We need a low mobile robot for goods-to-person warehouses. It drives under a standing shelf, lifts it and carries it to the picker. Our customers are warehouse operators that run fleets and repair the robots themselves, so battery and electronics must come out with hand tools while the robot stands on the floor. We plan 2,000 a year. Floor codes, and a code under the middle of each shelf, are already in place.

The shelf is 1220 x 1020 mm with 50 mm square legs at the corners, and its underside is 300 to 305 mm above the floor. The robot enters from the short side and must be able to turn beneath the shelf without touching a leg. A loaded shelf puts 1000 kg on the robot, with its centre of gravity up to 1.2 m high and 100 mm off centre. Lift the legs at least 25 mm clear, in no more than 5 s. We need 2 m/s empty and 1.5 m/s laden, a quarter turn on the spot in 2 s with the shelf keeping its heading, and a quarter turn of the shelf alone in 4 s. Expect dusty concrete with ridges and hollows of 10 mm and sharp steps of 5 mm.

A charge should last 8 hours, with a third of the time carrying, a third running empty and the rest waiting. Keep it under 200 kg, which is what the customers' service tables take. People walk nearby, so it has to satisfy ISO 3691-4, stop within 2 m when laden, and have no moving gap that can close on a hand. On the making side we have sheet metal, welding, machining and assembly in house, and regular suppliers for castings, forgings, extrusions, pressings, springs, gears, plastics, rubber, printed parts, coatings and electronics.

The designer's answer:

**What the shelf and the floor dictate**

1. **Envelope.** The top stands at 275 mm, 25 below the lowest shelf. A 65 mm stroke brings it to 340, 35 above the highest underside; with 60, a robot standing in a 10 mm hollow would clear only 20. In plan the body is a drum with two flats, 830 wide and 1095 long over the touch edges. Turning, its stop buttons sweep a radius of 555. The legs' inner corners lie at √(560² + 460²) = 725, so it turns freely.

2. **Load cases.** Shelf, disc and carriage make about 10.3 kN on the lift. The hard cases are a full-torque start with the load 100 mm aft, and braking with it 100 mm forward, both 1.2 m high.

**Keeping grip without tipping**

3. **Drive wheels on the disc's axis.** Two 200 mm wheels, 730 apart, let the body spin about the shelf's centre. Four 75 mm twin-wheel casters carry most of the weight.

4. **Rockers, no springs.** Laden, each tyre needs about 1.5 kN. Springs set for that would push down with 3 kN, more than the empty robot weighs, and would lift it off its casters. A rigid frame would leave the tyres hanging over a hollow. So each drive wheel shares a rocker with a rear caster, and with a centred load the tyres carry a fifth to a quarter of the weight, on a ridge and in a hollow alike. A swing of 2.5° each way follows 14 mm.

5. **Pivots 250 mm behind the axle.** They are the frame's rear tipping edge. With the load aft, the front casters lift at (9810 × 0.15 + 1370 × 0.25) / 1130 = 1.6 m/s². The drives' peak gives 2 × 90 / 0.1 / 1177 = 1.53. With pivots at 200 the limit would be 1.1. The price is more weight on the front casters.

6. **Wheel drives.** A 2.4 N m motor through 15:1 gives 30 N m rated. 2 m/s needs 2,870 rpm. The reducer's taper roller bearings carry the wheel. The rocker is welded from a 15 mm arm, a turned hub, a rectangular tube and a caster plate, and turns on a 20 mm pin in bronze bushes. Polyurethane buffers stop it both ways.

**Lifting 10.3 kN around an open centre**

7. **Three ball screws.** A scissor folded to 15° would ask 10.3 / tan 15° = 38 kN of its actuator. One central screw would block the camera's view, and one at 140 mm radius would put over 1.4 kN m into its guides. Three 25 x 10 screws on a 280 mm circle leave the middle open.

8. **One belt, one motor.** Full load needs 10.3 kN × 10 mm / (2π × 0.9) = 18 N m at the screws. Through 24:60 pulleys and a 10:1 reducer that is under 1 N m at a 2.4 N m motor. Top speed is 20 mm/s.

9. **Posts guide, nuts float.** Three 30 mm posts in 60 mm bronze bushes take side forces. The bushes reach down to 3.5 mm above the belt; 5 mm higher, the posts would have to grow and their screws would strike the turning disc's ribs. The nuts have 0.5 mm of room each way until they are tightened. The large pulleys turn freely until the carriage has drawn the nuts level; then their hubs are clamped. Steel sleeves and discs stop the carriage 1 mm beyond each end.

**Holding the shelf's heading**

10. **Geared slewing ring.** It has a 330 mm bore and 150 teeth; with a 25-tooth pinion and a 20:1 reducer the ratio is 120:1. The shelf's inertia is 1000 × (1.22² + 1.02²) / 12 = 211 kg m². A quarter turn in 4 s takes 83 N m, or 87 with the load 100 mm off centre, plus friction, against 125 rated. A body turn in 2 s peaks at 90°/s; the disc can do 150.

11. **Ribbed disc.** Twenty-four ribs carry the outer pads' load in to the ring. Each takes 9810 × 0.122 / 24 = 50 N m, about 21 MPa at its root under an even load. A shelf on two bearers at full acceleration is estimated at 94 MPa, to be tested.

**No gap for a hand**

12. **Skirt on the disc.** A 1.5 mm rolled skirt is bonded into the disc's rim and still reaches 4 mm into the hood at full lift. It can hardly be longer: on a ridge a wheel hub rises 11 mm, and its bevelled rim then passes the skirt by 1.5. The running gap is 3.5 mm, closed by a wiper.

**Seeing, stopping and power**

13. **Fixed cameras.** Both sit on one bridge, one looking down through the floor and one up through the disc's well, so no slip ring is needed.

14. **Safety chain.** Scanner, two stop buttons and two touch edges feed a safety controller. It stops the drives by two channels; after a button or edge it also drops two contactors in series.

15. **Battery.** 50.4 V × 42 Ah is 2.1 kWh. At a rolling resistance of 2 % and 75 % efficiency, the stated duty plus about 60 W of electronics averages 245 W.

16. **Cables.** Motor leads are clamped on both sides of every moving joint that they cross, so nothing flexes at a plug. Power runs along the right rail, signals mainly along the left.

**Making it at 2,000 a year**

- Frame: laser-cut S355, mostly 5 mm, with 8 mm decks. Tabs locate the plates for welding, with 0.2 mm play in the base plate and 0.8 in the decks. The rails' 96 x 110 windows let the wheel motors swing.
- Lift bed, carriage and disc: sand-cast A356, heat treated to T6 before milling, with at least 1° of draft and 3 mm of stock. Each has through holes for screwing it to the mill's fixture.
- Wheels: cast iron hubs, turned, with TPU tyres moulded into twelve rim holes.
- Hood: thermoformed 3 mm ABS, trimmed by router. It is one large shell, which suits a single-sided tool.
- Fascias: moulded PC-ABS, with pockets and openings drawn fore and aft; the push buttons' holes are drilled afterwards.
- Pivot stands and hood lugs: sawn 6061-T6. Brackets: bent 3 mm DC01.
- Pads: die-cut nitrile rubber.
- Bought: gearmotors, ball screws, bearings, slewing ring, casters, battery, drives, controls and sensors.

**Assembly**

1. Weld and coat the frame; fit front casters and bumpers.
2. Build the lift on its bed and screw it in. Add cameras, lift motor and belt.
3. Lower the carriage onto its sleeves, screw it to the nuts, then clamp the pulleys through the rails.
4. Slide in the wheel units; add rear casters and wheel housings.
5. Fit battery, electrics, slewing ring, pinion and wiring.
6. Fit the disc, centre the hood on it, then fit the fascias.

**Service.** Two screws free each fascia; the hood's four screws are then reached from the sides. Six captive screws, reached through the inner pads' seams, free the disc, and the battery lifts out once its clamps are off.

**Check against the brief**

- Under the shelf, turning between the legs: met, 275 mm high and 555 mm radius. Turned crosswise, each end sticks out 38 mm past the shelf.
- Legs clear by 25 mm: met, 35 on a flat floor. A robot standing in a 10 mm hollow has 275 + 65 − 10 − 305 = 25, less what treads, frame and disc give under load, so that isn't shown. Missed by 4 with only the front casters in one: the frame tilts about the rockers' pivots, and with the casters trailing the front legs clear 35 − 10 × 860 / 620 = 21. That still passes a 10 mm ridge, but it needs at least 4 mm more stroke plus that give, for which the wheel hubs and the disc must be redrawn.
- Lift in 5 s: met, 65 / 20 = 3.3 s and ramps make about 4.
- 1000 kg, 100 mm off centre: met standing and rolling steadily on a flat floor with the load fore or aft, with at most about 310 kg on each front caster, rated 400. With the load to one side, the frame's stiffness decides how they share it: to be tested. Braking at 0.9 m/s² brings the 310 to about 395, so the controller holds the braking ramp there; 5 kg in hand is too little on estimated weights, so this waits for the stronger casters below. A full-torque start with the load aft and lifted 35 mm would leave only 1.53 against 1.56 m/s² before the front lifts, so with a shelf up the controller caps starts at 0.9 m/s² too. On a grippy floor a sudden brake could exceed that, so the wheel brakes have only 2 N m: 2 × 2 × 15 / 0.85 / 0.1 / 1177 = 0.6 m/s², to which rolling resistance adds 0.2. Starts and brakes are to be tested.
- 2 m/s empty: met, 2,870 rpm against the motor's rated 750 / 2.4 × 60 / (2π) = 2,980. 1.5 m/s laden: to be tested for motor heat.
- Stop within 2 m: 1.5² / 1.8 + 0.3 = 1.55 m at 0.9 m/s², friction 0.6 and 0.2 s reaction; to be tested. On the wheel brakes alone, at 0.8 m/s², it is 1.5² / 1.6 + 0.3 = 1.7 m; to be tested too.
- Body turn in 2 s: to be tested laden, because of caster scrub. Shelf turn in 4 s: met, 87 N m and friction against a peak of 260.
- 10 mm ridges and hollows: met for grip, 14. Missed by the front casters' rating, and to be tested: they have no rocker, so one on a ridge can bear the whole front load, about 460 kg with a centred shelf, unless the frame twists. That is over their rating: each must be rated for 2 × 395 = 790 kg, which may cost height.
- 5 mm steps: missed at a creep. The laden front casters need about 2.6 kN, or 3.5 with the load forward, and the drives give 1.8. It should cross at 0.5 m/s; to be tested. Stopped against one, it backs off 0.2 m for a run-up; reaching 0.5 m/s takes 0.5² / 1.8 = 0.14 m.
- Dust: not shown. Housings keep off what the tyres throw, but the base plate is open at the casters; the electronics' protection class must be fixed before release.
- 8 hours: 8.6 calculated with a new battery, without starts, turns and lifts, which may use up the margin; to be tested. Missed once the battery has aged to 80 % of its capacity, with 6.9: it needs at least 245 × 8 / 0.8 / 50.4 = 49 Ah.
- Under 200 kg: estimated at 177 without the parts still missing below, to be weighed. My own budget was 162.
- Hand gap: met between disc and hood. Missed above the disc, where the last 25 to 30 mm to the shelf closes as it lifts, under the shelf's legs as it lowers, and beside them as the robot drives in or out, where 460 − 415 = 45 mm remain. The lift may move, and the robot drive in or out, only while the scanners asked for below see no one within reach.
- ISO 3691-4: missed, and still to be assessed as a whole. The scanner watches only the front; the rear has just a touch edge. Two scanners at opposite corners must replace the one and watch all sides; their room and the legs' shadows are to be worked out.
- Repair on the floor: met for battery, drives and controls, though the battery and the units under the disc's edge need the disc off. The inertial sensor sits partly under the slewing ring and the cameras under the carriage; reaching them is to be tested. A belt change needs the carriage off and the wheel units drawn out.

Other weak spots: one motor brake holds the load through one belt, with no second brake on the screws. A torn belt would drop the shelf, so each screw needs its own spring-applied brake, for which room has to be found. These brakes, the stronger front casters, the longer stroke, the larger battery and the two scanners with their hold on lift and drives are not in the model below yet; all of them hold up its release. The posts are pressed into the bed with 0.04 mm. A fit of 0.06 would strain their seats to an estimated 147 MPa against a yield of about 165, with only 12 % in hand; 0.04 gives 147 × 0.04 / 0.06 = 98 MPa. The seats are tested first, and the test must show that the posts still sit firmly.

design.py (build123d, millimetres) builds the pieces and their assembly, and ends with product, the parts list, where each made piece names the folder of its shop programs. Its other words: bodies: what moves as one, the first standing still; joins: how the copies of a body hold; joints: a tree, each at 0 in the pose drawn; stops: copies that meet at the end of a range; couples: gears, screws, belts and cables; rolls: how it runs on the floor; order: each copy with the way it comes from, and how far; show: about six seconds of the product at work; along: threaded on before the wire is fixed; carries: the load of its use; yearly: how many are made in a year; spec: the ratings, loads, sizes and flows of such a product; drives: what moves each axis; tools: tool points with their payload; unit: two parts of one bought reducer or screw; harnesses: wires and cables with their ends, holds and runs, cut to length. Part 1 of 4:

FILE: design.py
"""Shelf-lifting warehouse robot for 1000 kg: two drive wheels on rockers, a ball screw lift and a turntable. The nose points to -y."""
import functools
import math

from build123d import *


# Skin
BODY_R, HALF_W, SKIRT_Z, BAND_Z = 541, 415, 30, 73
WALL, SEAM = 3, 1
CREASE, BROW, CROWN = (536, 205), (509, 239), (396, 268)  # radius, height
FLANK_DRAFT, BLEND_R, KNEE_R, CREASE_R = 2, 12, 22, 15
FACETS = [(0, 0, 399, 268, 226), (140, 0.5, 386, 265, 224), (280, 2, 358, 253, 217), (420, 4.5, 322, 238, 205), (560, 8, 280, 220, 188)]  # y, tuck of the flank, x and z of the upper crease, z of the lower
RECESS_Z, RECESS_FOOT, RECESS_HEAD, RECESS_X, RECESS_DRAFT, RECESS_LEDGE = 66, 168, 260, 409.3, 1, 26
WING_LOW, WING_HIGH = (223, BAND_Z), (276, 216)  # y, z of the slanted seam
BROW_END, BROW_TIP, SKIRT_END = 40, (412, -272), 348
SLOT_W, SLOT_H, SLOT_Z, SLOT_BACK, SLOT_BEVEL = 512, 26, 160, 462, 5
SCANNER_Y = -502  # its head stands in the slot's mouth
PORT_W, PORT_H, PORT_Z, PORT_BACK, PORT_NOSE = 100, 78, 158, 492, (60, 46)
FASCIA_SCREWS, FASCIA_SEAT = [(-155, 88), (155, 88)], 519  # x, z; y of the heads
TAB_X, TAB_W, TAB_END = 120, 30, 485
CORNER_ANGLE, LENS_T, LENS_FOOT, BOND = 45, 2.5, 83, 0.1
LENS = [(-150, 82, 3), (76, 82, 16), (76, 214, 14), (-20, 225, 60), (-134, 225, 10), (-150, 210, 6), (-150, 200, 3), (25, 200, 14), (25, 106, 14), (-150, 106, 3)]  # across, z, corner radius
STOP_RIBS, RIB_DEPTH = (333, 394), 22  # x of the ribs on both sides of a stop
WING_HOOKS, BROW_HOOKS, HOOK_REACH, HOOK_PLAY = (120, 180), (100, 300), 14, 0.3  # z; x
LIGHT_WINDOWS = [(268, 328, 87, 101), (338, 388, 87, 101), (272, 328, 204, 217), (338, 384, 204, 217), (401, 420, 92, 204)]  # x and z, from and to
LIGHT_WINDOW_END = 316
LIGHT_R, LIGHT_Z, LIGHT_SCREWS = 492, 152, [(-105, -58), (-105, 58), (54, 0)]
BUTTON_ANGLES, STOP_ANGLE, PANEL_Z, PANEL_HOLE = (31.6, 35.5), 43, 157, 22.5  # IEC 60947-5-1 panel hole
KEY_NOTCH = (3.2, 24.1)  # IEC 60947-5-1: width, and size across hole and notch
CUP_D, CUP_FLANGE, CUP_FLOOR = 58, 66, 528
BUMPER_T, BUMPER_ANGLE, BUMPER_LUGS, LUG_R = 2.5, 49.6, (-35, 0, 35), 518
EDGE_Z, EDGE_H, EDGE_T, EDGE_ANGLE, EDGE_LEAD = 46, 15, 6.5, 48, -28

# Disc
TOP_Z, DISC_R, DISC_Z, DISC_TURN = 275, 392.5, 270, 1
OUTER_PAD, INNER_PAD = (288, 390, 12, 10, TOP_Z - DISC_Z), (112, 262, 6, 5, 3)  # radii, count, seam, thickness
WELL_R, WELL_Z, THROAT_R, INDEX_R, INDEX_ANGLE, INDEX_D = 110, 250, 92, 248, 150, 14
FUNNEL_Z, FUNNEL_R, FUNNEL_T, FUNNEL_RIBS, FUNNEL_SCREW_R = 182, 52, 2, 8, 102
SKIN_Z, RIM_Z = 263, 252  # underside
DISC_RIBS = [(12, [(114, 6, 246), (186, 6, 246)]), (24, [(215, 20, 246), (300, 13, 246), (388, 6, 253)])]  # count; radius, width and z along a rib
DISC_HEADS = 252  # the screws stay captive under the inner pads, and a key reaches them through the seams
PANE_D, PANE_T, PANE_LAP = 90, 3, 5  # both cameras' windows

# Frame
PLATE_T, DECK_T, PLAY = 5, 8, 0.2
FLOOR_Z, CASTER_H = SKIRT_Z + PLATE_T, 105
DECK_Z = CASTER_H + DECK_T
BASE_R, BASE_X, DECK_R, DECK_X, DECK_Y, DECK_WAIST = 538, 402, 525, 235, 325, 80
RAIL_X, RAIL_END, RAIL_TOP, RAIL_TABS, TAB, DECK_TABS, DECK_TAB = 215, 482, 190, (-300, 0, 300), 30, (-400, 463), 14
RAIL_FACE, RAIL_STEP, DRIVER_HOLE = RAIL_X + PLATE_T / 2, 318, 24
RIBS_Y, RIB_TOP, RIB_TABS, END_TABS = (-192, 226), 70, (-120, 120), (-30, 30)
END_Y, BEAM_Y, BEAM_TOP = RAIL_END - PLATE_T / 2, 197, 150
STAY_ANGLES, STAY_R, STAY_TAB, STAY_TOP = [end + s * STOP_ANGLE for end in (-90, 90) for s in (-1, 1)], 506, 14, 84
CABLE_WAY, CABLE_HOLE = (-150, 95), 64
CASTER_X, CASTER_Y = 135, 400
CASTERS = [(x, y) for y in (-CASTER_Y, CASTER_Y) for x in (CASTER_X, -CASTER_X)]
CASTER_D, CASTER_TRAIL, CASTER_WELL, CASTER_PLATE, CASTER_BOLTS = 75, 30, 150, (100, 82), (80, 60)
CASTER_SEAT = CASTER_H - 6

# Wheel units; their pieces have z along the axle, from the arm's outer face.
# The pivots are the frame's rear tipping edge: the front castors stay down at the drives' peak torque under 1000 kg, 1.2 m high and 100 off centre.
WHEEL_D, WHEEL_W, TYRE_T, WEB_T, TRACK = 200, 40, 8, 10, 730
ANCHORS, ANCHOR_D, ANCHOR_DEEP = 12, 10, 2  # holes in the rim that key the tyre
AXLE_Z, ARM_X, ARM_T, ARM_D, ARM_EYE, ARM_BORE = WHEEL_D / 2, 332, 15, 138, 56, 108
WHEEL_SEAT = TRACK / 2 + WHEEL_W / 2 - ARM_X
SPIGOT_D, REDUCER_FLANGE = 40, 8
PIVOT_Y, PIVOT_Z, PIVOT_D, PIVOT_BUSH, BUSH_FLANGE, SWING = 250, 80, 20, 25, 2.5, 2.5  # the wheel follows a ridge or hollow of 14
ARM_PIVOT = (PIVOT_Y, PIVOT_Z - AXLE_Z)
HUB_X, HUB_L, HUB_D, HUB_SEAT, HUB_PLAY = 240, 98, 42, 36, 0.3
TAIL_X, TAIL_W, TAIL_H, TAIL_WALL, TAIL_R, TAIL_NOSE, TAIL_MITRE = 265, 40, 50, 5, 7.5, 32, 45
PAD_T, PAD_ROOM, TONGUE_Y = 15, 96, 326
STAND_W, STAND_L, STAND_H, STAND_WEB = 140, 70, 110, 20
BLOCK_T, BLOCK_Y, BLOCK_Z, BUFFER, BUFFER_T = 20, 296, (72, BEAM_TOP), 20, 3
JAWS = [(y, face + way * (round((y + BUFFER / 2 - PIVOT_Y) * math.tan(math.radians(SWING)), 1) + BUFFER_T))
        for y, face, way in ((410, CASTER_H, -1), (340, CASTER_H + PAD_T, 1))]  # y and z of the lower and the upper buffer's seat
HOUSING_X, HOUSING_R, HOUSING_TOP, HOUSING_T, HOUSING_LEAN, HOUSING_RIM, HOUSING_FOOT = (335, 400), 108, 219, 2.5, 6, 34, (26, 19)

# Lift
STROKE, LEAD, LIFT_R, SCREW_D, JOURNAL_D, SCREW_TOP = 65, 10, 140, 25, 17, 243
BED_R, BED_Z, BED_TOP, CAMERA_HOLE = 178, 45, 67, 110
BED_SIDE, BED_FRONT, BED_REAR, BED_BEAM = 206, -184, 188, -76  # its feet stand beside the rails and cross members
BEARING_D, BEARING_W, RETAINER_T = 40, 12, 3  # 7203
BEARING_Z = BED_TOP - 2 * BEARING_W
BELT_PITCH, BELT_W, BELT_T, TEETH_LARGE, TEETH_SMALL, PULLEY_Z, PULLEY_TOP = 5, 25, 1.2, 60, 24, 75, 103  # HTD 5M
PULLEY_HUB, PULLEY_HUB_TOP, PINCH = 44, 116, (15, -7, 110)  # clamping hub, and its screw's head
PINCH_WAYS = (0, 150, 30)  # with the lift down, the heads look out through the rails
PULLEY_SEAT, PULLEY_FLOAT, THRUST_D, THRUST_T = 20, 0.5, 24, 1.5  # the seat's shoulder stands on the bearings by a DIN 988 washer; the pulley carries no thrust
NUT_D, NUT_Z, NUT_SEAT = 40, 120, 170  # body and flange after DIN 69051
NUT_FLOAT = 1  # in pilot and bolt holes: each nut is tightened where its screw holds it
POST_D, BUSH_BORE, BUSH_D, BUSH_Z, BUSH_TOP, STOP_BORE, OVERRUN = 29.96, 30.01, 36, 105, 165, 40, 1  # 30 H7/f7 after pressing; each casting's three seats are bored in one set-up
POST_TOP = BUSH_TOP + STROKE + OVERRUN
APRON_T, APRON_Z = 1.5, CROWN[1] - STROKE - 4  # the disc's skirt still reaches 4 into the hood at full lift
REBATE_R, WIPER_FOOT, WIPER_T = DISC_R - APRON_T - BOND, 12, 1.2
LIFT_DRIVE, MOTOR_PLATE_T, WASHER_T, MOTOR_PLATE_BOLTS = (0, -325), 6, 1.6, [(62, -16), (62, -60), (-30, -60), (-62, -60)]
LIFT_TURN = -15  # the motor lies inside the disc's skirt
JACK_Z, JACK_LUG, JACK_POST = 129, -71, -92  # the belt's tensioning screw: height; y from the motor
SHAFT_D, KEY, KEY_L = 16, 5, 18  # DIN 6885
FLAG_R, FLAG_ANGLE, FLAG_Z, FLAG_D, SWITCH_L = 176, 155, 92, 20, 68
SWITCH_LEVELS = (FLAG_Z - 7, FLAG_Z + STROKE + 7)  # the flag's edge trips them at the ends of the stroke; their gap sets the point

# Turntable
RING_BORE, RACE_D, RING_Z, INNER_TOP, GEAR_Z, RING_TOP = 330, 382, 212, 234, 217, 240
MODULE, RING_TEETH, PINION_TEETH, BACKLASH, PINION_TOP, PINION_ANGLE = 3, 150, 25, 0.12, 237, -62
CARRIAGE_R, CARRIAGE_Z, EAR_Z, HOME_R = 192, 192, 196, 207

# Cameras and electrics
BRIDGE_Z, BRIDGE_TOP, BRIDGE_X, BRIDGE_FOOT, BRIDGE_W, SHEET_T, BEND_R = 49, 122, 62, 88, 60, 3, 3
CAMERA_H, CAMERA_EARS, FILL_SCREWS, BOARD_T = 34, [(-25, 0), (25, 0)], [(-14, -14), (14, 14)], 1.6
SHROUD_R, SHROUD_SEAT = 70, 70  # flange; height of the lower window
CLIP_D, CLIP_BORE, CLIP_W, CLIP_T, CLIP_REACH = 14, 10, 12, 1.6, 12  # cushioned P-clip
BATTERY, BATTERY_Y, CLAMP_X, CLAMP_W, CLAMP_TOP, CLAMP_FOOT = (412, 92, 200), 277, 135, 40, 300, 342
CLAMP_Y = DECK_Y + 3
PANEL_BOARD, SPACER_H = (100, 80), 8
STOCK, DRAFT = 3, 2  # on castings
DOWEL_SEAT, DOWEL_HOLE, DOWEL_OUT, BUSH_OVERSIZE = 5.97, 6.3, 4.5, 0.04
PITCH = {3: 0.5, 4: 0.7, 5: 0.8, 6: 1, 8: 1.25}
CLEAR = {3: 3.4, 4: 4.5, 5: 5.5, 6: 6.6, 8: 9}
HEADS = {"Cap": {3: (5.5, 3, 2.5), 4: (7, 4, 3), 5: (8.5, 5, 4), 6: (10, 6, 5), 8: (13, 8, 6)},
         "Button": {3: (5.7, 1.65, 2), 4: (7.6, 2.2, 2.5), 5: (9.5, 2.75, 3), 6: (10.5, 3.3, 4), 8: (14, 4.4, 5)}}  # across, high, key
UP, DOWN, LEFT, RIGHT, FRONT, REAR = (0, 0, 1), (0, 0, -1), (1, 0, 0), (-1, 0, 0), (0, -1, 0), (0, 1, 0)
CENTRE = [(0, 0)]


def polar(radius, angle, about=(0, 0)):
    return about[0] + radius * math.cos(math.radians(angle)), about[1] + radius * math.sin(math.radians(angle))


def ring(radius, count, start=0, about=(0, 0)):
    return [polar(radius, start + 360 * k / count, about) for k in range(count)]


def corners(width, depth, about=(0, 0)):
    return [(about[0] + i * width / 2, about[1] + j * depth / 2) for i in (-1, 1) for j in (-1, 1)]


def slope(angle):
    return math.tan(math.radians(angle))


# Hole patterns
SCREW_ANGLES = (90, 210, 330)
SCREWS, POSTS = [polar(LIFT_R, a) for a in SCREW_ANGLES], ring(LIFT_R, 3, 30)
BED_BOLTS, BED_DOWELS = ring(152, 6), ring(166, 2, 10)
BED_FEET = [(s * (BED_SIDE - 12), y) for s in (-1, 1) for y in (BED_BEAM, POSTS[0][1])] + [(0, BED_REAR - 9)]
RETAINER_BOLTS = ring(26, 6, 90)
NUT_BOLTS = ring(25.5, 4, 45)
BED_TAPS = [(x + u, y + v) for x, y in SCREWS for u, v in RETAINER_BOLTS]
CARRIAGE_BOLTS = [tuple((Pos(at) * Rot(0, 0, a) * Pos(p)).position)[:2] for at, a in zip(SCREWS, SCREW_ANGLES) for p in NUT_BOLTS]
INNER_BOLTS, OUTER_BOLTS, FUNNEL_SCREWS = ring(175, 12, 15), ring(207, INNER_PAD[2], INDEX_ANGLE), ring(FUNNEL_SCREW_R, 4)
PINION = polar(MODULE * (RING_TEETH + PINION_TEETH) / 2, PINION_ANGLE)
HOME, FLAG, INDEX = polar(HOME_R, PINION_ANGLE), polar(FLAG_R, FLAG_ANGLE), polar(INDEX_R, INDEX_ANGLE)
TURN_PILOT, TURN_BOLTS, LIFT_PILOT, LIFT_BOLTS = 50, ring(35, 4, 45), 60, ring(40, 4, 45)
GUARD_FEET = [polar(52, s * 117) for s in (-1, 1)]
GUARD_BOLTS = [tuple((Pos(PINION) * Rot(0, 0, PINION_ANGLE) * Pos(p)).position)[:2] for p in GUARD_FEET]
EAR_BOLTS = [(PINION[0] + x, PINION[1] + y) for x, y in TURN_BOLTS]
REDUCER_BOLTS, WHEEL_BOLTS = ring(61, 6), ring(31.5, 6)
STAND_BOLTS, STAND_FEET = corners(50, 54, (0, 73)), [(131.5, y) for y in (-22, 22)]  # through the rail into the inner leg; from below into the outer
BED_CLAMPS, CARRIAGE_CLAMPS, DISC_CLAMPS = ring(160, 4, 45), ring(145, 6), ring(150, 6)  # through these the castings are screwed to the mill's fixture
ARM_CLAMPS = [(85, -10), (200, -18)]  # likewise the swing arm
BRIDGE_BOLTS, SHROUD_SCREWS, HOUSING_FEET = corners(160, 36), ring(63, 4, 45), [(384, y) for y in (-118, 118)]
STAND_CLIP, ARM_CLIP = (78, 0), (95, 38)  # the wheel motor's leads are clamped on both sides of the pivot
BRACKET_Y, BRACKET_CLIP, SPAN_TURN = -180, (-298, 5), -13  # the turn motor's leads are clamped on the frame and on the carriage
BRACKET_BOLTS = [(-262, BRACKET_Y + y) for y in (-8, 8)]
BOOM_ANGLE, BOOM_R, BOOM_W, BOOM_SEAT, BOOM_CLIP = -121, 178, 28, 42, (250, 0)
BOOM_HOLES = [(BOOM_R, y) for y in (-7, 7)]
BOOM_BOLTS = [tuple((Rot(0, 0, BOOM_ANGLE) * Pos(p)).position)[:2] for p in BOOM_HOLES]
PANEL_SCREWS = corners(PANEL_BOARD[0] - 10, PANEL_BOARD[1] - 10)
HOOD_BLOCKS, HOOD_BLOCK, HOOD_SCREW_Z, HOOD_SCREW_SEAT = corners(776, 500), (40, 62), 49, 13  # the screws lie behind the fascias' wings
HOOD_FLOAT = 3.5  # each way: lengthwise in the blocks' slots, crosswise in the slots under the lugs
HOOD_SLOT, HOOD_POCKET, HOOD_HEEL, HOOD_WASHER, HOOD_LUG_T, HOOD_LUG_BEVEL, HOOD_LUG_FEET = 6, 17, 18.5, (15, 5.3, 1.2), 12, 30, (-12, 12)

# Boxed units: length, width, height, places (x, y, z, turn); each has a foot with two M4 screws
UNITS = {
    "Servo drive": (130, 100, 44, [(-305, -283, FLOOR_Z, -90), (0, 385, DECK_Z, 0)]),
    "Computer": (120, 110, 48, [(305, -273, FLOOR_Z, 90)]),
    "Safety controller": (110, 45, 70, [(262, 134, FLOOR_Z, 90)]),
    "Converter": (90, 60, 32, [(315, -143, FLOOR_Z, 0)]),
    "Contactor": (50, 50, 52, [(-250, 165, FLOOR_Z, 90), (-318, 334, FLOOR_Z, -90)]),
    "Fuse holder": (70, 26, 22, [(-294, 153, FLOOR_Z, 90)]),
    "Inertial sensor": (40, 40, 18, [(170, -150, FLOOR_Z, 90)]),
    "Scanner": (60, 60, 30, [(0, SCANNER_Y, DECK_Z, 0)]),
    "Charging port": (70, 36, 72, [(0, 468, DECK_Z, 0)]),
    "Sounder": (50, 50, 24, [(-135, -400, DECK_Z, 0)]),
}
FOOT, FOOT_T, PANEL_AT = 8, 3, (150, -385)
PLUGS = {"XT90": (21, 10, 10), "MR60": (19, 8, 8), "USB-C": (12, 6.5, 6.5), "RJ45": (13.5, 13, 13),
         **{f"Micro-Fit 2x{n}": (3 * n + 0.9, 6.9, 6) for n in range(2, 11)}}  # wide, thick, deep
SOCKETS = {  # plug, foot of the socket, way out, row
    "Servo drive": {"dc 1": ("XT90", (-24, 32, 44), UP, REAR), "dc 2": ("XT90", (-24, -32, 44), UP, REAR),
                    "motor a": ("MR60", (52, -14, 44), UP, REAR), "signal a": ("Micro-Fit 2x5", (52, 14, 44), UP, REAR),
                    "motor b": ("MR60", (-52, -14, 44), UP, REAR), "signal b": ("Micro-Fit 2x5", (-52, 14, 44), UP, REAR),
                    "control": ("Micro-Fit 2x6", (22, -34, 44), UP, LEFT), "limits": ("Micro-Fit 2x3", (28, 32, 44), UP, LEFT)},
    "Computer": {"io": ("Micro-Fit 2x4", (-23, 40, 48), UP, LEFT), "lan": ("RJ45", (-21, -12, 48), UP, LEFT), "imu": ("Micro-Fit 2x2", (50, 0, 48), UP, LEFT),
                 "usb 1": ("USB-C", (28, 20, 48), UP, REAR), "usb 2": ("USB-C", (6, 20, 48), UP, REAR)},
    "Safety controller": {"inputs": ("Micro-Fit 2x10", (33, 0, 70), UP, LEFT), "outputs": ("Micro-Fit 2x8", (-6, 0, 70), UP, LEFT), "supply": ("Micro-Fit 2x4", (-39, 0, 70), UP, LEFT)},
    "Contactor": {"coil": ("Micro-Fit 2x2", (17, 0, 52), UP, LEFT)},
    "Scanner": {"io": ("Micro-Fit 2x4", (30, -14, 15), LEFT, UP), "lan": ("RJ45", (30, 13, 15), LEFT, REAR)},
    "Sounder": {"io": ("Micro-Fit 2x2", (0, -17, 24), UP, LEFT)},
    "Stop body": {"io": ("Micro-Fit 2x3", (0, 0, -34), DOWN, LEFT)},
    "Push button": {"io": ("Micro-Fit 2x2", (0, 0, -26), DOWN, LEFT)},
    "Converter": {"in": ("Micro-Fit 2x2", (30, 0, 32), UP, LEFT), "out": ("Micro-Fit 2x6", (-22, 0, 32), UP, LEFT)},
    "Inertial sensor": {"io": ("Micro-Fit 2x2", (0, 0, 18), UP, LEFT)},
    "Camera": {"usb": ("USB-C", (0, -19, 13), FRONT, LEFT)},
    "Battery": {"power": ("XT90", (-206, -17, 150), RIGHT, REAR), "charge": ("XT90", (-182, 46, 150), REAR, LEFT), "logic": ("Micro-Fit 2x3", (206, -20, 150), LEFT, REAR)},
    "Wheel motor": {"motor": ("MR60", (0, 40, -52), REAR, LEFT), "signal": ("Micro-Fit 2x3", (0, 40, -80), REAR, LEFT)},
    "Lift motor": {"motor": ("MR60", (-210, 0, 90), RIGHT, REAR), "signal": ("Micro-Fit 2x3", (-210, 0, 60), RIGHT, REAR)},
    "Turn motor": {"motor": ("MR60", (-185, 0, -48), RIGHT, REAR), "signal": ("Micro-Fit 2x3", (-185, 0, -70), RIGHT, REAR)},
}


def feet(unit):
    return [(s * (UNITS[unit][0] / 2 + FOOT), 0) for s in (-1, 1)]


def unit_places(unit):
    return [Pos(x, y, z) * Rot(0, 0, turn) for x, y, z, turn in UNITS[unit][3]]


def unit_taps(level):
    """Where the units that stand at this height are screwed down."""
    spots = [(place * Pos(p)).position for unit in UNITS for place in unit_places(unit) for p in feet(unit)]
    return [(p.X, p.Y) for p in spots if abs(p.Z - level) < 1]


# Features, for use inside BuildPart

def block(x0, x1, y0, y1, z0, z1, mode=Mode.ADD):
    with Locations(((x0 + x1) / 2, (y0 + y1) / 2, (z0 + z1) / 2)):
        Box(abs(x1 - x0), abs(y1 - y0), abs(z1 - z0), mode=mode)


def rounds(points, d, z0, z1, mode=Mode.ADD, plane=Plane.XY):
    with Locations(*[plane.location * Pos(x, y, (z0 + z1) / 2) for x, y in points]):
        Cylinder(d / 2, abs(z1 - z0), mode=mode)


def holes(points, d, z0, z1, plane=Plane.XY):
    rounds(points, d, z0, z1, Mode.SUBTRACT, plane)


def bosses(points, d, root, tip, draft=DRAFT, mode=Mode.ADD, plane=Plane.XY):
    """Cones that are d across at the tip and grow toward the root."""
    radii = (d / 2 + abs(tip - root) * slope(draft), d / 2)[::1 if tip > root else -1]
    with Locations(*[plane.location * Pos(x, y, (root + tip) / 2) for x, y in points]):
        Cone(*radii, abs(tip - root), mode=mode)


def long_holes(points, wide, travel, z0, z1, turn=0):
    with BuildSketch(Plane.XY.offset(z0)) as shapes, Locations(*points):
        SlotCenterToCenter(travel, wide, turn)
    extrude(shapes.sketch, z1 - z0, mode=Mode.SUBTRACT)


def lead_in(points, d, mouth, inward, size=0.5):
    bosses(points, d, mouth, mouth + inward * size, 45, Mode.SUBTRACT)


def outline(points):
    """A face from corners (x, y), or (x, y, radius) where they are rounded."""
    area = sum(a[0] * b[1] - b[0] * a[1] for a, b in zip(points, [*points[1:], points[0]]))
    with BuildSketch() as face:
        Polygon(*[p[:2] for p in points[::1 if area > 0 else -1]], align=None)
        for x, y, radius in (p for p in points if len(p) == 3):
            fillet(face.vertices().sort_by_distance((x, y, 0))[0], radius)
    return face.sketch


def prism(points, z0, z1, mode=Mode.ADD, plane=Plane.XY):
    extrude(plane.offset(z0) * outline(points), z1 - z0, dir=plane.z_dir, mode=mode)


def turned(points, mode=Mode.ADD):
    revolve(Plane.XZ * outline(points), Axis.Z, mode=mode)


def oblong(width, depth, radius=0, about=(0, 0)):
    spots = [(about[0] + i * width / 2, about[1] + j * depth / 2) for i, j in ((-1, -1), (1, -1), (1, 1), (-1, 1))]
    return [(*p, radius) if radius else p for p in spots]


def tapered(first, z0, second, z1, mode=Mode.ADD, plane=Plane.XY):
    loft([plane.offset(z0) * outline(first), plane.offset(z1) * outline(second)], ruled=True, mode=mode)


def tube(outer, inner, z0, z1):
    turned([(inner / 2, z0), (outer / 2, z0), (outer / 2, z1), (inner / 2, z1)])


def hexagon(flats):
    return ring(flats / math.sqrt(3), 6)


def key_seat(d, z):
    prism(oblong(KEY, KEY_L, 2.4, (0, z)), d / 2 - 3, d, Mode.SUBTRACT, Plane.YZ)


def keyed_bore(d, z0, z1):
    holes(CENTRE, d, z0, z1)
    block(0, d / 2 + 2.3, -KEY / 2, KEY / 2, z0, z1, Mode.SUBTRACT)


def sockets(unit):
    for plug, at, out, row in SOCKETS.get(unit, {}).values():
        wide, thick, deep = PLUGS[plug]
        prism(oblong(wide + 3, thick + 3), -1, deep, plane=Plane(at, row, out))
        prism(oblong(wide + 0.4, thick + 0.4), 0, deep, Mode.SUBTRACT, Plane(at, row, out))
        if plug == "XT90":
            rounds([(-5, 0), (5, 0)], 4.5, 0, deep, plane=Plane(at, row, out))
        if plug == "RJ45":
            prism(oblong(9, 4.4, 0, (0, 4.8)), 0, deep, plane=Plane(at, row, out))  # contacts


def gear_face(teeth, start=0):
    """Involute teeth of 20 degrees, the first one centred on the angle start."""
    pitch = MODULE * teeth / 2
    base, root, tip = pitch * math.cos(math.radians(20)), pitch - 1.25 * MODULE, pitch + MODULE
    involute = lambda r: math.tan(math.acos(min(base / r, 1))) - math.acos(min(base / r, 1))
    half = lambda r: math.degrees((math.pi * MODULE / 2 - BACKLASH) / (2 * pitch) + involute(pitch) - involute(r))
    edges = []
    for k in range(teeth):
        at = start + 360 * k / teeth
        for side in (-1, 1):
            edges.append(Edge.make_three_point_arc(*[polar(r, at + side * half(r)) for r in (max(base, root), pitch, tip)]))
            if base > root:
                edges.append(Edge.make_line(*[polar(r, at + side * half(r)) for r in (root, base)]))
        edges.append(Edge.make_three_point_arc(*[polar(tip, at + side * half(tip)) for side in (-1, 0, 1)]))
        edges.append(Edge.make_line(polar(root, at + half(root)), polar(root, at + 360 / teeth - half(root))))
    return Face(Wire.combine(edges)[0])


# Skin: hood, fascias and lenses are cut from one body

def flank_x(z):
    return HALF_W - (z - SKIRT_Z) * slope(FLANK_DRAFT)


def flank_inside(y, z):
    return flank_x(z) - FACETS[2][1] * (y / FACETS[2][0]) ** 2 - WALL


def body_r(z):
    return BODY_R + (CREASE[0] - BODY_R) * (z - SKIRT_Z) / (CREASE[1] - SKIRT_Z)


def radial(angle, radius=0, z=0):
    """An upright plane that looks outward, so many degrees to the left of the nose."""
    return Plane((*polar(radius, angle - 90), z), (*polar(1, angle), 0), (*polar(1, angle - 90), 0))


def shifted(points, inset):
    """An open line, moved to its left."""
    ways = [(Vector(b) - Vector(a)).normalized() for a, b in zip(points, points[1:])]
    lefts = [Vector(-w.Y, w.X) for w in ways]
    mitres = [lefts[0], *((m + n) / (1 + m.dot(n)) for m, n in zip(lefts, lefts[1:])), lefts[-1]]
    return [(p[0] + m.X * inset, p[1] + m.Y * inset) for p, m in zip(points, mitres)]


@functools.cache
def skin(inset=0):
    """The outer body, or what lies so far inside it: a coned drum between two faceted flanks."""
    sections = []
    for y, tuck, x, top, arch in [(-y, *rest) for y, *rest in FACETS[:0:-1]] + FACETS:
        knee = Vector(flank_x(arch) - tuck, arch)
        peak = knee + (Vector(x, top) - knee) * 1.7
        foot, knee, peak = shifted([(flank_x(-10) - tuck, -10), (knee.X, knee.Y), (peak.X, peak.Y)], inset)
        side = [foot, (*knee, KNEE_R - inset), peak, (peak[0] - 20, 320)]
        sections.append(Plane.XZ.offset(-y) * outline(side + [(-u, *rest) for u, *rest in side[::-1]]))
    summit = Vector(CROWN) + (Vector(CROWN) - Vector(BROW)) * 0.2
    foot, crease, brow, summit = shifted([(body_r(-inset), -inset), CREASE, BROW, (summit.X, summit.Y)], inset)
    with BuildPart() as body:
        turned([(0, foot[1]), foot, (*crease, BLEND_R - inset), (*brow, BLEND_R - inset), summit, (0, summit[1])])
        loft(sections, mode=Mode.INTERSECT)
    return body.part


@functools.cache
def fascia_room(gap=0):
    """All that lies ahead of the seam between hood and front fascia."""
    with BuildPart() as room:
        with BuildSketch():
            with BuildLine():
                brow = CenterArc((0, 0), BROW[0] + gap, -90, BROW_END)
                tip = TangentArc(brow @ 1, (BROW_TIP[0] + gap, BROW_TIP[1]), tangent=brow % 1)
                Polyline(tip @ 1, (450, BROW_TIP[1]), (450, -600), (0, -600))
                mirror(about=Plane.YZ)
            make_face()
        extrude(amount=300)
        block(-450, 450, -600, -200, 0, BAND_Z + gap, Mode.SUBTRACT)
        prism([(-600, BAND_Z + gap), (-WING_LOW[0] - gap, BAND_Z + gap, 4 - gap), (-WING_HIGH[0] - gap, WING_HIGH[1] - gap, 4 - gap), (-600, WING_HIGH[1] - gap)], -450, 450, plane=Plane.YZ)
    return room.part


def recesses(inset=0):
    """The sunk trapezoid on each flank."""
    def trapezoid(grow):
        side = [(RECESS_FOOT + grow, -grow, 18 + grow), (RECESS_HEAD + grow, 230)]
        return side + [(-u, *rest) for u, *rest in side[::-1]]
    for side in (1, -1):
        floor = Plane((side * (RECESS_X - inset), 0, RECESS_Z), (0, side, 0), (side, 0, slope(RECESS_DRAFT)))
        tapered(trapezoid(inset / 5), 0, trapezoid(RECESS_LEDGE * 2 + inset / 5), 12, Mode.SUBTRACT, floor)


@functools.cache
def hood_body(inset=0):
    with BuildPart() as body:
        add(skin(inset))
        fillet([body.edges().sort_by_distance((s * FACETS[1][2], FACETS[1][0], FACETS[1][3] - inset))[0] for s in (-1, 1)], CREASE_R - inset)
        recesses(inset)
    return body.part


def make_hood():
    with BuildPart() as hood:
        add(hood_body())
        add(hood_body(WALL), mode=Mode.SUBTRACT)
        block(-600, 600, -600, 600, -20, SKIRT_Z, Mode.SUBTRACT)
        holes(CENTRE, 2 * CROWN[0], 200, 300)
        for turn, side in ((0, -1), (180, 1)):
            add(Rot(0, 0, turn) * fascia_room(), mode=Mode.SUBTRACT)
            block(-450, 450, side * SKIRT_END, side * 600, 0, BAND_Z + 10, Mode.SUBTRACT)
    return hood.part


def make_wiper():
    """Its foot sticks under the hood's edge, and its lip lies on the disc's rim or skirt at every height."""
    r, top = CROWN
    with BuildPart() as wiper:
        tube(2 * (r + WIPER_FOOT), 2 * r - WIPER_T, top - WALL - WIPER_FOOT, top)
        add(hood_body(WALL), mode=Mode.INTERSECT)
        add(hood_body(WALL + WIPER_T), mode=Mode.SUBTRACT)
        turned([(r - BOND, top - 11), (r - BOND, top - 2.5), (DISC_R, top - 1), (DISC_R, top - 2), (r - WIPER_T, top - 3.5), (r - WIPER_T, top - 11)])
    return wiper.part


def pocket(rear, wall=0):
    """The scanner's slot or the charging recess, or the same with its wall."""
    wide, high, z, back = (PORT_W, PORT_H, PORT_Z, PORT_BACK) if rear else (SLOT_W, SLOT_H, SLOT_Z, SLOT_BACK)
    flare = 2 * (560 - back) * slope(0.7)
    with BuildPart() as room:
        tapered(oblong(wide + 2 * wall - flare, high + 2 * wall - flare, 2 + wall, (0, z)), back - wall,
                oblong(wide + 2 * wall, high + 2 * wall, 2 + wall, (0, z)), 560, plane=Plane.XZ)
        if not rear:
            add(slot_bevel(wall))
    return room.part


def slot_bevel(wall):
    """The chamfer along the slot's upper lip."""
    lip = SLOT_Z + SLOT_H / 2
    root = body_r(lip) - SLOT_BEVEL - wall * math.sqrt(2)
    with BuildPart() as bevel:
        turned([(root - 2, lip - 2), (root + 14, lip - 2), (root + 14, lip + 14)])
        tapered(oblong(SLOT_W - 9 + 2 * wall, 60, 0, (0, lip)), SLOT_BACK - 10, oblong(SLOT_W - 6 + 2 * wall, 60, 0, (0, lip)), 560, Mode.INTERSECT, Plane.XZ)
    return bevel.part


@functools.cache
def fascia_ribs():
    """Upright ribs carry a blow on the stop to the stay and the brow; hooks reach behind the hood's edge and keep the seam in line."""
    with BuildPart() as ribs:
        for x in STOP_RIBS:
            root = math.sqrt((body_r(PANEL_Z) - WALL) ** 2 - x ** 2)
            tapered(oblong(2, 170, 0, (x, BAND_Z + 90)), root - RIB_DEPTH, oblong(2.7, 172, 0, (x, BAND_Z + 90)), root + 10, plane=Plane.XZ)
        for z in WING_HOOKS:
            seam = WING_LOW[0] + (WING_HIGH[0] - WING_LOW[0]) * (z - WING_LOW[1]) / (WING_HIGH[1] - WING_LOW[1])
            tip, behind = seam - HOOK_REACH, flank_inside(seam, z) - HOOK_PLAY
            tapered(oblong(20, 2.2, 0, (STOP_RIBS[1] + 12.2, z)), tip, oblong(20, 4.8, 0, (STOP_RIBS[1] + 10.5, z)), 367, plane=Plane.XZ)
            prism([(behind - 1.5, -tip), (behind, -seam - 3), (HALF_W, -seam - 3), (HALF_W, -tip)], z - 3, z + 3, Mode.SUBTRACT)
        for x in BROW_HOOKS:
            seam, under = math.sqrt(BROW[0] ** 2 - x ** 2), BROW[1] - 5 - HOOK_PLAY
            tip = seam - HOOK_REACH
            tapered(oblong(2, 12, 0, (x, under - 3)), tip, oblong(2.7, 16, 0, (x, under - 3)), seam + 18, plane=Plane.XZ)
            prism([(-tip, under - 1), (-seam - 3, under), (-seam - 3, under + 8), (-tip, under + 8)], x - 3, x + 3, Mode.SUBTRACT, Plane.YZ)
        mirror(about=Plane.YZ)
        add(skin(1), mode=Mode.INTERSECT)
    return ribs.part


def fascia_backing(rear):
    """What stands on the fascia's inside: the pocket's walls, two screw bosses and two tabs that lie on the deck."""
    with BuildPart() as backing:
        add(pocket(rear, WALL))
        if not rear:  # the scanner's head comes up through the slot's floor
            prism([(-31, WALL - SLOT_BACK), (-30, SCANNER_Y - 29, 29), (30, SCANNER_Y - 29, 29), (31, WALL - SLOT_BACK)], SLOT_Z - SLOT_H / 2 - WALL - 1, SLOT_Z + SLOT_H / 2 - 2, Mode.SUBTRACT)
        bosses(FASCIA_SCREWS, 9.5, 540, RAIL_END, 0.7, plane=Plane.XZ)
        for x in (-TAB_X, TAB_X):
            tapered(oblong(TAB_W, 2.4, 0, (x, DECK_Z + 1.7)), TAB_END, oblong(TAB_W + 2, 3.6, 0, (x, DECK_Z + 1.7)), 540, plane=Plane.XZ)
        turned([(0, BAND_Z), (body_r(BAND_Z) - 1, BAND_Z), (CREASE[0] - 1, CREASE[1]), (0, CREASE[1])], Mode.INTERSECT)
    return backing.part


def fascia_openings(rear):
    """Pocket, light windows, the stop's opening and the screws' holes, all drawn along y."""
    stop = radial(STOP_ANGLE, body_r(PANEL_Z) - WALL / 2, PANEL_Z).origin
    with BuildPart() as openings:
        add(pocket(rear))
        if rear:
            prism(oblong(PORT_NOSE[0] + 2, PORT_NOSE[1] + 2, 4, (0, PORT_Z)), PORT_BACK - WALL, PORT_BACK + 1, plane=Plane.XZ)
        for side in (-1, 1):
            for x0, x1, z0, z1 in LIGHT_WINDOWS:
                at = (side * (x0 + x1) / 2, (z0 + z1) / 2)
                tapered(oblong(x1 - x0 - 2, z1 - z0 - 2, 0, at), LIGHT_WINDOW_END, oblong(x1 - x0 + 2, z1 - z0 + 2, 0, at), 490, plane=Plane.XZ)
        with BuildSketch(Plane.XZ.offset(-stop.Y)), Locations((stop.X, stop.Z)):
            Ellipse(CUP_D / 2 * math.cos(math.radians(STOP_ANGLE)) + 1.8, CUP_D / 2 + 0.5)
        extrude(amount=35, both=True)
        bosses(FASCIA_SCREWS, CLEAR[4], FASCIA_SEAT, RAIL_END, 0.6, plane=Plane.XZ)
    return openings.part


def screw_pads(mode=Mode.ADD):
    bosses(FASCIA_SCREWS, 9, FASCIA_SEAT - 4.5, FASCIA_SEAT, 5, mode, Plane.XZ)


@functools.cache
def fascia_shell():
    with BuildPart() as shell:
        add(skin())
        add(fascia_room(SEAM), mode=Mode.INTERSECT)
        add(skin(WALL), mode=Mode.SUBTRACT)
    return shell.part


def fascia(rear):
    with BuildPart() as cover:
        add(fascia_shell())
        add(fascia_backing(rear))
        add(fascia_ribs())
        screw_pads()
        add(fascia_openings(rear), mode=Mode.SUBTRACT)
    return cover.part


def make_front_fascia():
    with BuildPart() as cover:
        add(fascia(False))
        for angle in BUTTON_ANGLES:
            holes(CENTRE, PANEL_HOLE, -8, 5, radial(angle, body_r(PANEL_Z), PANEL_Z))
    return cover.part


def make_rear_fascia():
    return fascia(True)


def corner_skin(inset):
    """The skin as a lens has it: y up, z outward through the corner."""
    return radial(CORNER_ANGLE).location.inverse() * skin(inset)


def lens_posts():
    """Three posts that reach through the fascia and carry the light's board."""
    board = Plane((0, LIGHT_Z, LIGHT_R), LEFT, UP)
    with BuildPart() as posts:
        bosses(LIGHT_SCREWS, 5.6, 60, 0, 0.9, plane=board)
        bosses(LIGHT_SCREWS, 2.2, 0, 10, 1, Mode.SUBTRACT, board)
        add(corner_skin(-BOND - LENS_T / 2), mode=Mode.INTERSECT)
    return posts.part


def lens_body():
    with BuildPart() as body:
        extrude(Plane.XY.offset(475) * outline(LENS), 80, taper=0.8)
        block(-200, 200, 0, LENS_FOOT, 470, 560, Mode.SUBTRACT)
        add(corner_skin(-BOND - LENS_T), mode=Mode.INTERSECT)
    return body.part


@functools.cache
def make_left_lens():
    with BuildPart() as lens:
        add(lens_body())
        add(corner_skin(-BOND), mode=Mode.SUBTRACT)
        add(lens_posts())
    return lens.part


def make_right_lens():
    with BuildPart() as lens:
        mirror(make_left_lens(), Plane.YZ)
    return lens.part


def make_stop_cup():
    """z points outward from the cup's floor; the flange's back follows the fascia."""
    depth = body_r(PANEL_Z) - CUP_FLOOR
    with BuildPart() as drum:
        turned([(0, BAND_Z), (body_r(BAND_Z) + BOND, BAND_Z), (CREASE[0] + BOND, CREASE[1]), (0, CREASE[1])])
    with BuildPart() as cup:
        bosses(CENTRE, CUP_FLANGE, depth - 3, depth + 2)
        add(radial(0, CUP_FLOOR, PANEL_Z).location.inverse() * drum.part, mode=Mode.SUBTRACT)
        bosses(CENTRE, CUP_D - 1.5, depth + 1, -2.5)
        bosses(CENTRE, CUP_D - 6, depth + 3, 0, mode=Mode.SUBTRACT)
        holes(CENTRE, PANEL_HOLE, -3, 1)
        block(-KEY_NOTCH[0] / 2, KEY_NOTCH[0] / 2, 0, KEY_NOTCH[1] - PANEL_HOLE / 2, -3, 1, Mode.SUBTRACT)
    return cup.part


def hood_places():
    """On the face of each hood lug: y up, z outward and square to the flank."""
    outs = [Vector(math.copysign(1, x), 2 * FACETS[2][1] * y / FACETS[2][0] ** 2) for x, y in HOOD_BLOCKS]
    return [Plane((*at, FLOOR_Z), Vector(UP).cross(out), out).location for at, out in zip(HOOD_BLOCKS, outs)]


def hood_block_face():
    """How far the flank's inside lies from a lug, at the block's middle height."""
    x, y = HOOD_BLOCKS[-1]
    return flank_inside(y, FLOOR_Z + HOOD_BLOCK[1] / 2) - BOND - x


def hood_lug_screws():
    return [tuple((place * Pos(x, 0, -HOOD_LUG_T / 2)).position)[:2] for place in hood_places() for x in HOOD_LUG_FEET]


def make_hood_block():  # its top also backs the fascia's wing
    """It is glued with its heel flush with the hood's lower edge, and stands on the base plate as the lug does."""
    wide, high = HOOD_BLOCK
    face = lambda y: (y, hood_block_face() + (high / 2 - y) * slope(FLANK_DRAFT))
    with BuildPart() as spacer:
        prism([(0, 0), (0, HOOD_HEEL), (-PLATE_T, HOOD_HEEL), face(-PLATE_T), face(high), (high, 0)], -wide / 2, wide / 2, plane=Plane.YZ)
        long_holes([(0, HOOD_SCREW_Z)], HOOD_SLOT, 2 * HOOD_FLOAT, 0, HOOD_SCREW_SEAT)
        long_holes([(0, HOOD_SCREW_Z)], HOOD_POCKET, 2 * HOOD_FLOAT, HOOD_SCREW_SEAT, hood_block_face())
    return spacer.part


def make_hood_lug():
    """It is loose while the hood goes on, and is tightened from below where the hood's screw has drawn it."""
    (wide, high), lean = HOOD_BLOCK, HOOD_LUG_T / 2 * slope(HOOD_LUG_BEVEL)
    sole = [(x, HOOD_LUG_T / 2) for x in HOOD_LUG_FEET]
    with BuildPart() as lug:
        prism([(0, 0), (high + lean, 0), (high - lean, HOOD_LUG_T), (0, HOOD_LUG_T)], -wide / 2, wide / 2, plane=Plane.YZ)
        holes([(0, HOOD_SCREW_Z)], 5, 0, HOOD_LUG_T)
        holes(sole, 5, -12, 0, Plane.XZ)
        holes(sole, 4.2, -15, 0, Plane.XZ)
    return lug.part


def make_bumper_band():
    with BuildPart() as band:
        section = Plane.XZ.rotated((0, 0, -90 - BUMPER_ANGLE)) * outline(oblong(BUMPER_T, BAND_Z - SKIRT_Z, 0, (BODY_R - BUMPER_T / 2, (BAND_Z + SKIRT_Z) / 2)))
        revolve(section, Axis.Z, 2 * BUMPER_ANGLE)
        holes(CENTRE, 10, -5, 2, radial(EDGE_LEAD, BODY_R, EDGE_Z))
    return band.part


def make_bumper_lug():
    with BuildPart() as lug:
        prism(oblong(30, 40, 5, (0, -10)), 0, PLATE_T)
        rounds([(0, LUG_R)], 2 * (BODY_R - BUMPER_T), 0, PLATE_T, Mode.INTERSECT)
        holes(CENTRE, 5, 0, PLATE_T)
    return lug.part


def make_touch_edge():
    with BuildPart() as edge:
        low, high = EDGE_Z - EDGE_H / 2, EDGE_Z + EDGE_H / 2
        section = outline([(BODY_R + BOND, low), (BODY_R + EDGE_T, low, 5), (BODY_R + EDGE_T, high, 5), (BODY_R + BOND, high)])
        revolve(Plane.XZ.rotated((0, 0, -90 - EDGE_ANGLE)) * section, Axis.Z, 2 * EDGE_ANGLE)
        for angle in (-EDGE_ANGLE, EDGE_ANGLE):
            end = radial(angle, BODY_R, EDGE_Z)
            revolve(end.location * (Plane.XZ * outline([(0, 0.2), (7.3, 0.2), (7.3, EDGE_T - 0.2, 5), (0, EDGE_T - 0.2)])), Axis(end.origin, end.z_dir))
        rounds(CENTRE, 5, -4, 2, plane=radial(EDGE_LEAD, BODY_R, EDGE_Z))
    return edge.part


# Disc

def disc_casting(stock=0):
    """A skin on a hub ring, a well collar and a rim. Heat treated to T6, its ribs carry a shelf that rests on two bearers."""
    def section(radius, wide, z):
        side = [(wide / 2, z), (wide / 2 + 0.6, SKIN_Z - 2, 4), (wide / 2 + 5, SKIN_Z + 1)]
        return Plane.YZ.offset(radius) * outline(side + [(-u, *rest) for u, *rest in side[::-1]])
    low, throat = RING_TOP - 3 - stock, THROAT_R - STOCK
    with BuildPart() as casting:
        turned([(throat - 1, DISC_Z + stock), (throat, RING_TOP), (WELL_R + 7, RING_TOP, 2), (WELL_R + 8, SKIN_Z, 4),
                (181, SKIN_Z, 4), (182, low), (219, low), (220, SKIN_Z, 4),
                (DISC_R - 9, SKIN_Z, 4), (DISC_R - 8.5, RIM_Z, 2), (DISC_R + 0.8 * stock, RIM_Z), (DISC_R + stock, DISC_Z + stock)])
        for count, stations in DISC_RIBS:
            rib = loft([section(*station) for station in stations], ruled=True, mode=Mode.PRIVATE)
            with PolarLocations(0, count, 180 / count):
                add(rib)
    return casting.part


def make_disc():
    with BuildPart() as disc:
        add(disc_casting())
        turned(oblong(40, 6, 0, (RACE_D / 2 - 0.05 + 20, RING_TOP - 3)), Mode.SUBTRACT)
        holes(CENTRE, 2 * THROAT_R, RING_TOP, DISC_Z)
        holes(CENTRE, 2 * WELL_R, WELL_Z, DISC_Z)
        holes(OUTER_BOLTS, CLEAR[8], RING_TOP, DISC_Z)
        holes(OUTER_BOLTS, 15, DISC_HEADS, DISC_Z)
        holes(FUNNEL_SCREWS, 3, RING_TOP, WELL_Z)
        holes([INDEX], INDEX_D, RIM_Z, DISC_Z)
        holes(DISC_CLAMPS, CLEAR[6], RIM_Z, DISC_Z)
        turned([(REBATE_R, RIM_Z), (DISC_R, RIM_Z), (DISC_R, SKIN_Z), (REBATE_R, SKIN_Z)], Mode.SUBTRACT)
    return disc.part


def make_disc_skirt():
    """Bonded flush into the rim's rebate, it leaves no gap between disc and hood at any height."""
    with BuildPart() as skirt:
        tube(2 * DISC_R, 2 * (DISC_R - APRON_T), APRON_Z, SKIN_Z)
    return skirt.part


def pad(inner, outer, count, seam, thick):
    half = 180 / count
    apex = (seam / 2 / math.sin(math.radians(half)), 0)
    prism([apex, polar(2 * outer, -half, apex), polar(2 * outer, half, apex)], 0, thick)
    rounds(CENTRE, 2 * outer, 0, thick, Mode.INTERSECT)
    holes(CENTRE, 2 * inner, 0, thick)


def make_outer_pad():
    with BuildPart() as rubber:
        pad(*OUTER_PAD)
    return rubber.part


def make_inner_pad():
    with BuildPart() as rubber:
        pad(*INNER_PAD)
    return rubber.part


def make_notched_pad():
    with BuildPart() as rubber:
        pad(*INNER_PAD)
        holes([polar(INDEX_R, 30)], INDEX_D + 2, 0, INNER_PAD[4])
    return rubber.part


def funnel_room():
    """The inside of the well, less its ribs and the window's ledge."""
    top, mouth, throat = WELL_Z + FUNNEL_T, THROAT_R - 1.5, FUNNEL_R - 2.3
    sight, ledge = PANE_D / 2 - PANE_LAP, FUNNEL_Z + FUNNEL_T
    with BuildPart() as rib:
        for y in (-5, 5):
            tapered(oblong(8, 2, 0, (throat + 1, y * 0.6)), FUNNEL_Z, oblong(8, 0.7, 0, (mouth, y * 0.6)), top)
    with BuildPart() as room:
        turned([(0, FUNNEL_Z), (sight, FUNNEL_Z), (sight + 0.1, ledge), (throat + 1.2, ledge), (mouth, top), (0, top)])
        with PolarLocations(0, FUNNEL_RIBS, 3):
            add(rib.part, mode=Mode.SUBTRACT)
    return room.part


def funnel_body():
    with BuildPart() as body:
        turned([(0, FUNNEL_Z), (FUNNEL_R, FUNNEL_Z), (THROAT_R - 0.3, WELL_Z), (WELL_R - 0.5, WELL_Z), (WELL_R - 0.4, WELL_Z + FUNNEL_T), (0, WELL_Z + FUNNEL_T)])
        holes(FUNNEL_SCREWS, CLEAR[3], WELL_Z, WELL_Z + FUNNEL_T)
    return body.part


def make_funnel():
    with BuildPart() as funnel:
        add(funnel_body())
        add(funnel_room(), mode=Mode.SUBTRACT)
    return funnel.part


def shroud_room():
    sight, ledge, mouth = PANE_D / 2 - PANE_LAP, SHROUD_SEAT - FUNNEL_T, SKIRT_Z - FUNNEL_T
    with BuildPart() as room:
        turned([(0, mouth), (CAMERA_HOLE / 2 - 2.8, mouth), (PANE_D / 2 + 1.5, ledge, 1), (sight + 0.1, ledge), (sight, SHROUD_SEAT), (0, SHROUD_SEAT)])
    return room.part


def shroud_body():
    pane, mouth = PANE_D / 2 + 1, SKIRT_Z - FUNNEL_T
    with BuildPart() as body:
        turned([(0, mouth), (SHROUD_R, mouth), (SHROUD_R - 0.1, SKIRT_Z), (CAMERA_HOLE / 2 - 1, SKIRT_Z, 1), (pane + FUNNEL_T, SHROUD_SEAT + 2),
                (pane + 0.1, SHROUD_SEAT + 2), (pane, SHROUD_SEAT), (0, SHROUD_SEAT)])
        holes(SHROUD_SCREWS, CLEAR[3], mouth, SKIRT_Z)
    return body.part


def make_camera_shroud():
    """It shuts the hole in the floor, and holds the window close under the lens, out of the lights' glare and the floor's dirt."""
    with BuildPart() as shroud:
        add(shroud_body())
        add(shroud_room(), mode=Mode.SUBTRACT)
    return shroud.part

# Frame: laser-cut plates, tabbed and welded

def slots(points, along_x, z0, z1, play=PLAY, long=TAB):
    size = (long + PLAY, PLATE_T + play)[::1 if along_x else -1]
    with Locations(*[(x, y, (z0 + z1) / 2) for x, y in points]):
        Box(*size, z1 - z0, mode=Mode.SUBTRACT)


def tabs(places, y0, y1, long=TAB):
    for x in places:
        block(x - long / 2, x + long / 2, y0, y1, 0, PLATE_T)


def make_base_plate():
    through = (0, PLATE_T)
    with BuildPart() as plate:
        rounds(CENTRE, 2 * BASE_R, *through)
        block(-BASE_X, BASE_X, -600, 600, *through, Mode.INTERSECT)
        slots([(x, y) for x in RIB_TABS for y in (*RIBS_Y, BEAM_Y)], True, *through)
        for s in (-1, 1):
            prism(oblong(200, 184, 6, (s * (ARM_X + 74), 0)), *through, Mode.SUBTRACT)
            slots([(s * RAIL_X, y) for y in RAIL_TABS], False, *through)
            slots([(x, s * END_Y) for x in END_TABS], True, *through)
            holes([(s * (RAIL_FACE + x), PIVOT_Y + y) for x, y in STAND_FEET], CLEAR[8], *through)
            holes([(s * x, y) for x, y in HOUSING_FEET], 4, *through)
            holes([polar(LUG_R, 90 * s + a) for a in BUMPER_LUGS], CLEAR[6], *through)
        with Locations(*[Rot(0, 0, angle) * Pos(LUG_R, 0, PLATE_T / 2) for angle in STAY_ANGLES]):
            Box(STAY_TAB + PLAY, PLATE_T + PLAY, PLATE_T, mode=Mode.SUBTRACT)
        long_holes(hood_lug_screws(), CLEAR[5], 2 * HOOD_FLOAT, *through)
        holes(SHROUD_SCREWS, 3, *through)
        holes(CENTRE, CAMERA_HOLE, *through)
        holes(CASTERS, CASTER_WELL, *through)
        holes(BED_BOLTS + BED_FEET + POSTS, CLEAR[8], *through)
        holes(BED_DOWELS, DOWEL_HOLE, *through)
        holes([(0, CASTER_Y)], 5, *through)
        holes(unit_taps(FLOOR_Z) + BRACKET_BOLTS, 4, *through)
    return plate.part


def make_rail():
    """x runs along the robot, y is the height."""
    with BuildPart() as rail:
        prism([(RAIL_END, FLOOR_Z), (RAIL_END, CASTER_H), (RAIL_STEP, CASTER_H, 5), (RAIL_STEP, BEAM_TOP, 6), (PIVOT_Y - STAND_L / 2, BEAM_TOP, 40),
               (110, RAIL_TOP, 40), (-110, RAIL_TOP, 40), (-290, CASTER_H, 40), (-RAIL_END, CASTER_H), (-RAIL_END, FLOOR_Z)], 0, PLATE_T)
        tabs(RAIL_TABS, SKIRT_Z, FLOOR_Z)
        tabs(DECK_TABS, CASTER_H, DECK_Z, DECK_TAB)
        prism(oblong(96, 110, 12, (0, AXLE_Z)), 0, PLATE_T, Mode.SUBTRACT)
        prism(oblong(PAD_ROOM, 42, 4, (CASTER_Y, CASTER_H)), 0, PLATE_T, Mode.SUBTRACT)
        holes([CABLE_WAY], CABLE_HOLE, 0, PLATE_T)
        holes([(LIFT_R + PINCH[0], PINCH[2])], DRIVER_HOLE, 0, PLATE_T)
        holes([(PIVOT_Y, PIVOT_Z)], PIN_HEAD + 2 * PLAY, 0, PLATE_T)
        holes([(PIVOT_Y + y, FLOOR_Z + z) for y, z in STAND_BOLTS], CLEAR[8], 0, PLATE_T)
        holes([(FLAG[1], z) for z in SWITCH_LEVELS], 12, 0, PLATE_T)
    return rail.part


def cross_member(top, places):
    block(PLATE_T / 2 - RAIL_X, RAIL_X - PLATE_T / 2, FLOOR_Z, top, 0, PLATE_T)
    tabs(places, SKIRT_Z, FLOOR_Z)


def make_cross_rib():
    with BuildPart() as rib:
        cross_member(RIB_TOP, RIB_TABS)
    return rib.part


def make_cross_beam():
    """It carries the rear screw's load to the rails, and keeps them upright beside the rockers' stands."""
    with BuildPart() as beam:
        cross_member(BEAM_TOP, RIB_TABS)
        with Locations((0, 90, PLATE_T / 2)), GridLocations(100, 0, 4, 1):
            Cylinder(30, PLATE_T, mode=Mode.SUBTRACT)
    return beam.part


def upright(wide, high, tab, hole_z, hole):
    """A small plate with one hole, on a tab so deep."""
    prism([(-wide / 2, 0), (wide / 2, 0), (wide / 2, high, 6), (-wide / 2, high, 6)], 0, PLATE_T)
    tabs([0], -tab, 0)
    holes([(0, hole_z)], hole, 0, PLATE_T)


def make_tension_post():
    with BuildPart() as post:
        upright(36, JACK_Z + 9 - DECK_Z, DECK_T, JACK_Z - DECK_Z, 7)
    return post.part


def make_end_plate():
    with BuildPart() as plate:
        cross_member(CASTER_H, END_TABS)
        holes(FASCIA_SCREWS, 4, 0, PLATE_T)
    return plate.part


def make_fascia_stay():
    """It backs a corner of the fascia against a knock, or a fist on the stop button."""
    with BuildPart() as stay:
        reach = round(body_r(STAY_TOP) - WALL - 0.7, 1)
        prism([(STAY_R, FLOOR_Z), (reach, FLOOR_Z), (reach, STAY_TOP, 3), (reach - 14, STAY_TOP, 3)], 0, PLATE_T)
        block(LUG_R - STAY_TAB / 2, LUG_R + STAY_TAB / 2, SKIRT_Z, FLOOR_Z, 0, PLATE_T)
    return stay.part


def deck(side):
    through = (0, DECK_T)
    prism(oblong(2 * DECK_X, 300, 6, (0, side * (DECK_Y + 150))), *through)
    rounds(CENTRE, 2 * DECK_R, *through, Mode.INTERSECT)
    slots([(x, DECK_TABS[side > 0]) for x in (-RAIL_X, RAIL_X)], False, *through, 0.8, DECK_TAB)
    holes([p for p in unit_taps(DECK_Z) if p[1] * side > 0], 4, *through)


def make_front_deck():
    with BuildPart() as plate:
        deck(-1)
        prism(oblong(84, 92, 10, LIFT_DRIVE), 0, DECK_T, Mode.SUBTRACT)
        slots([(0, LIFT_DRIVE[1] + JACK_POST)], True, 0, DECK_T, play=0.8)
        holes([p for at in CASTERS[:2] for p in corners(*CASTER_BOLTS, at)], 8, 0, DECK_T)
        holes([(x, LIFT_DRIVE[1] + y) for x, y in MOTOR_PLATE_BOLTS], 6, 0, DECK_T)
        holes([(PANEL_AT[0] + x, PANEL_AT[1] + y) for x, y in PANEL_SCREWS], 3, 0, DECK_T)
    return plate.part


def make_rear_deck():
    """It is cut away where the rockers' castor pads rise and fall."""
    fore, aft = CASTER_Y - PAD_ROOM / 2, CASTER_Y + PAD_ROOM / 2
    with BuildPart() as plate:
        deck(1)
        for s in (-1, 1):
            notch = [(RAIL_X, DECK_Y), (DECK_X, DECK_Y), (DECK_X, aft), (DECK_WAIST, aft, 8), (DECK_WAIST, fore, 8), (RAIL_X, fore)]
            prism([(s * x, *rest) for x, *rest in notch], 0, DECK_T, Mode.SUBTRACT)
        holes([(-CLAMP_X, CLAMP_FOOT), (CLAMP_X, CLAMP_FOOT)], 6, 0, DECK_T)
    return plate.part


# Wheel units. Swing arm, pivot hub, tail, tail cap and castor pad are welded into a rocker; the same pieces serve both sides.

def arm_blank(stock=0):
    """x points to the rear; the lower edge is drawn in, to clear the base plate."""
    reach, toward = math.hypot(*ARM_PIVOT), math.degrees(math.atan2(ARM_PIVOT[1], ARM_PIVOT[0]))
    flank = math.degrees(math.acos((ARM_D - ARM_EYE) / 2 / reach))
    with BuildPart() as blank:
        with BuildSketch(Plane.XY.offset(-ARM_T)):
            with BuildLine():
                eye = ThreePointArc([polar(ARM_EYE / 2, a, ARM_PIVOT) for a in (-90, 0, toward + flank)])
                head = ThreePointArc([polar(ARM_D / 2, a) for a in (toward + flank, 180, -60)])
                Line(eye @ 1, head @ 0)
                waist = head @ 1 + Vector(polar(2 * ((eye @ 0).Y - (head @ 1).Y), 30))
                FilletPolyline(head @ 1, waist, eye @ 0, radius=40)
            make_face()
        extrude(amount=ARM_T)
        holes(CENTRE, ARM_BORE - 2 * stock, -ARM_T, 0)
        holes([ARM_PIVOT], HUB_SEAT + PLAY - 2 * stock, -ARM_T, 0)
    return blank.part


def make_swing_arm():
    with BuildPart() as arm:
        add(arm_blank())
        holes(REDUCER_BOLTS, 6, -ARM_T, 0)
        holes([ARM_CLIP], 4, -ARM_T, 0)
        holes(ARM_CLAMPS, CLEAR[6], -ARM_T, 0)
        for mouth, inward in ((0, -1), (-ARM_T, 1)):
            lead_in(CENTRE, ARM_BORE, mouth, inward)
    return arm.part


HUB_COLLAR = (TAIL_X + TAIL_W / 2 - HUB_X, ARM_X - ARM_T - HUB_X)
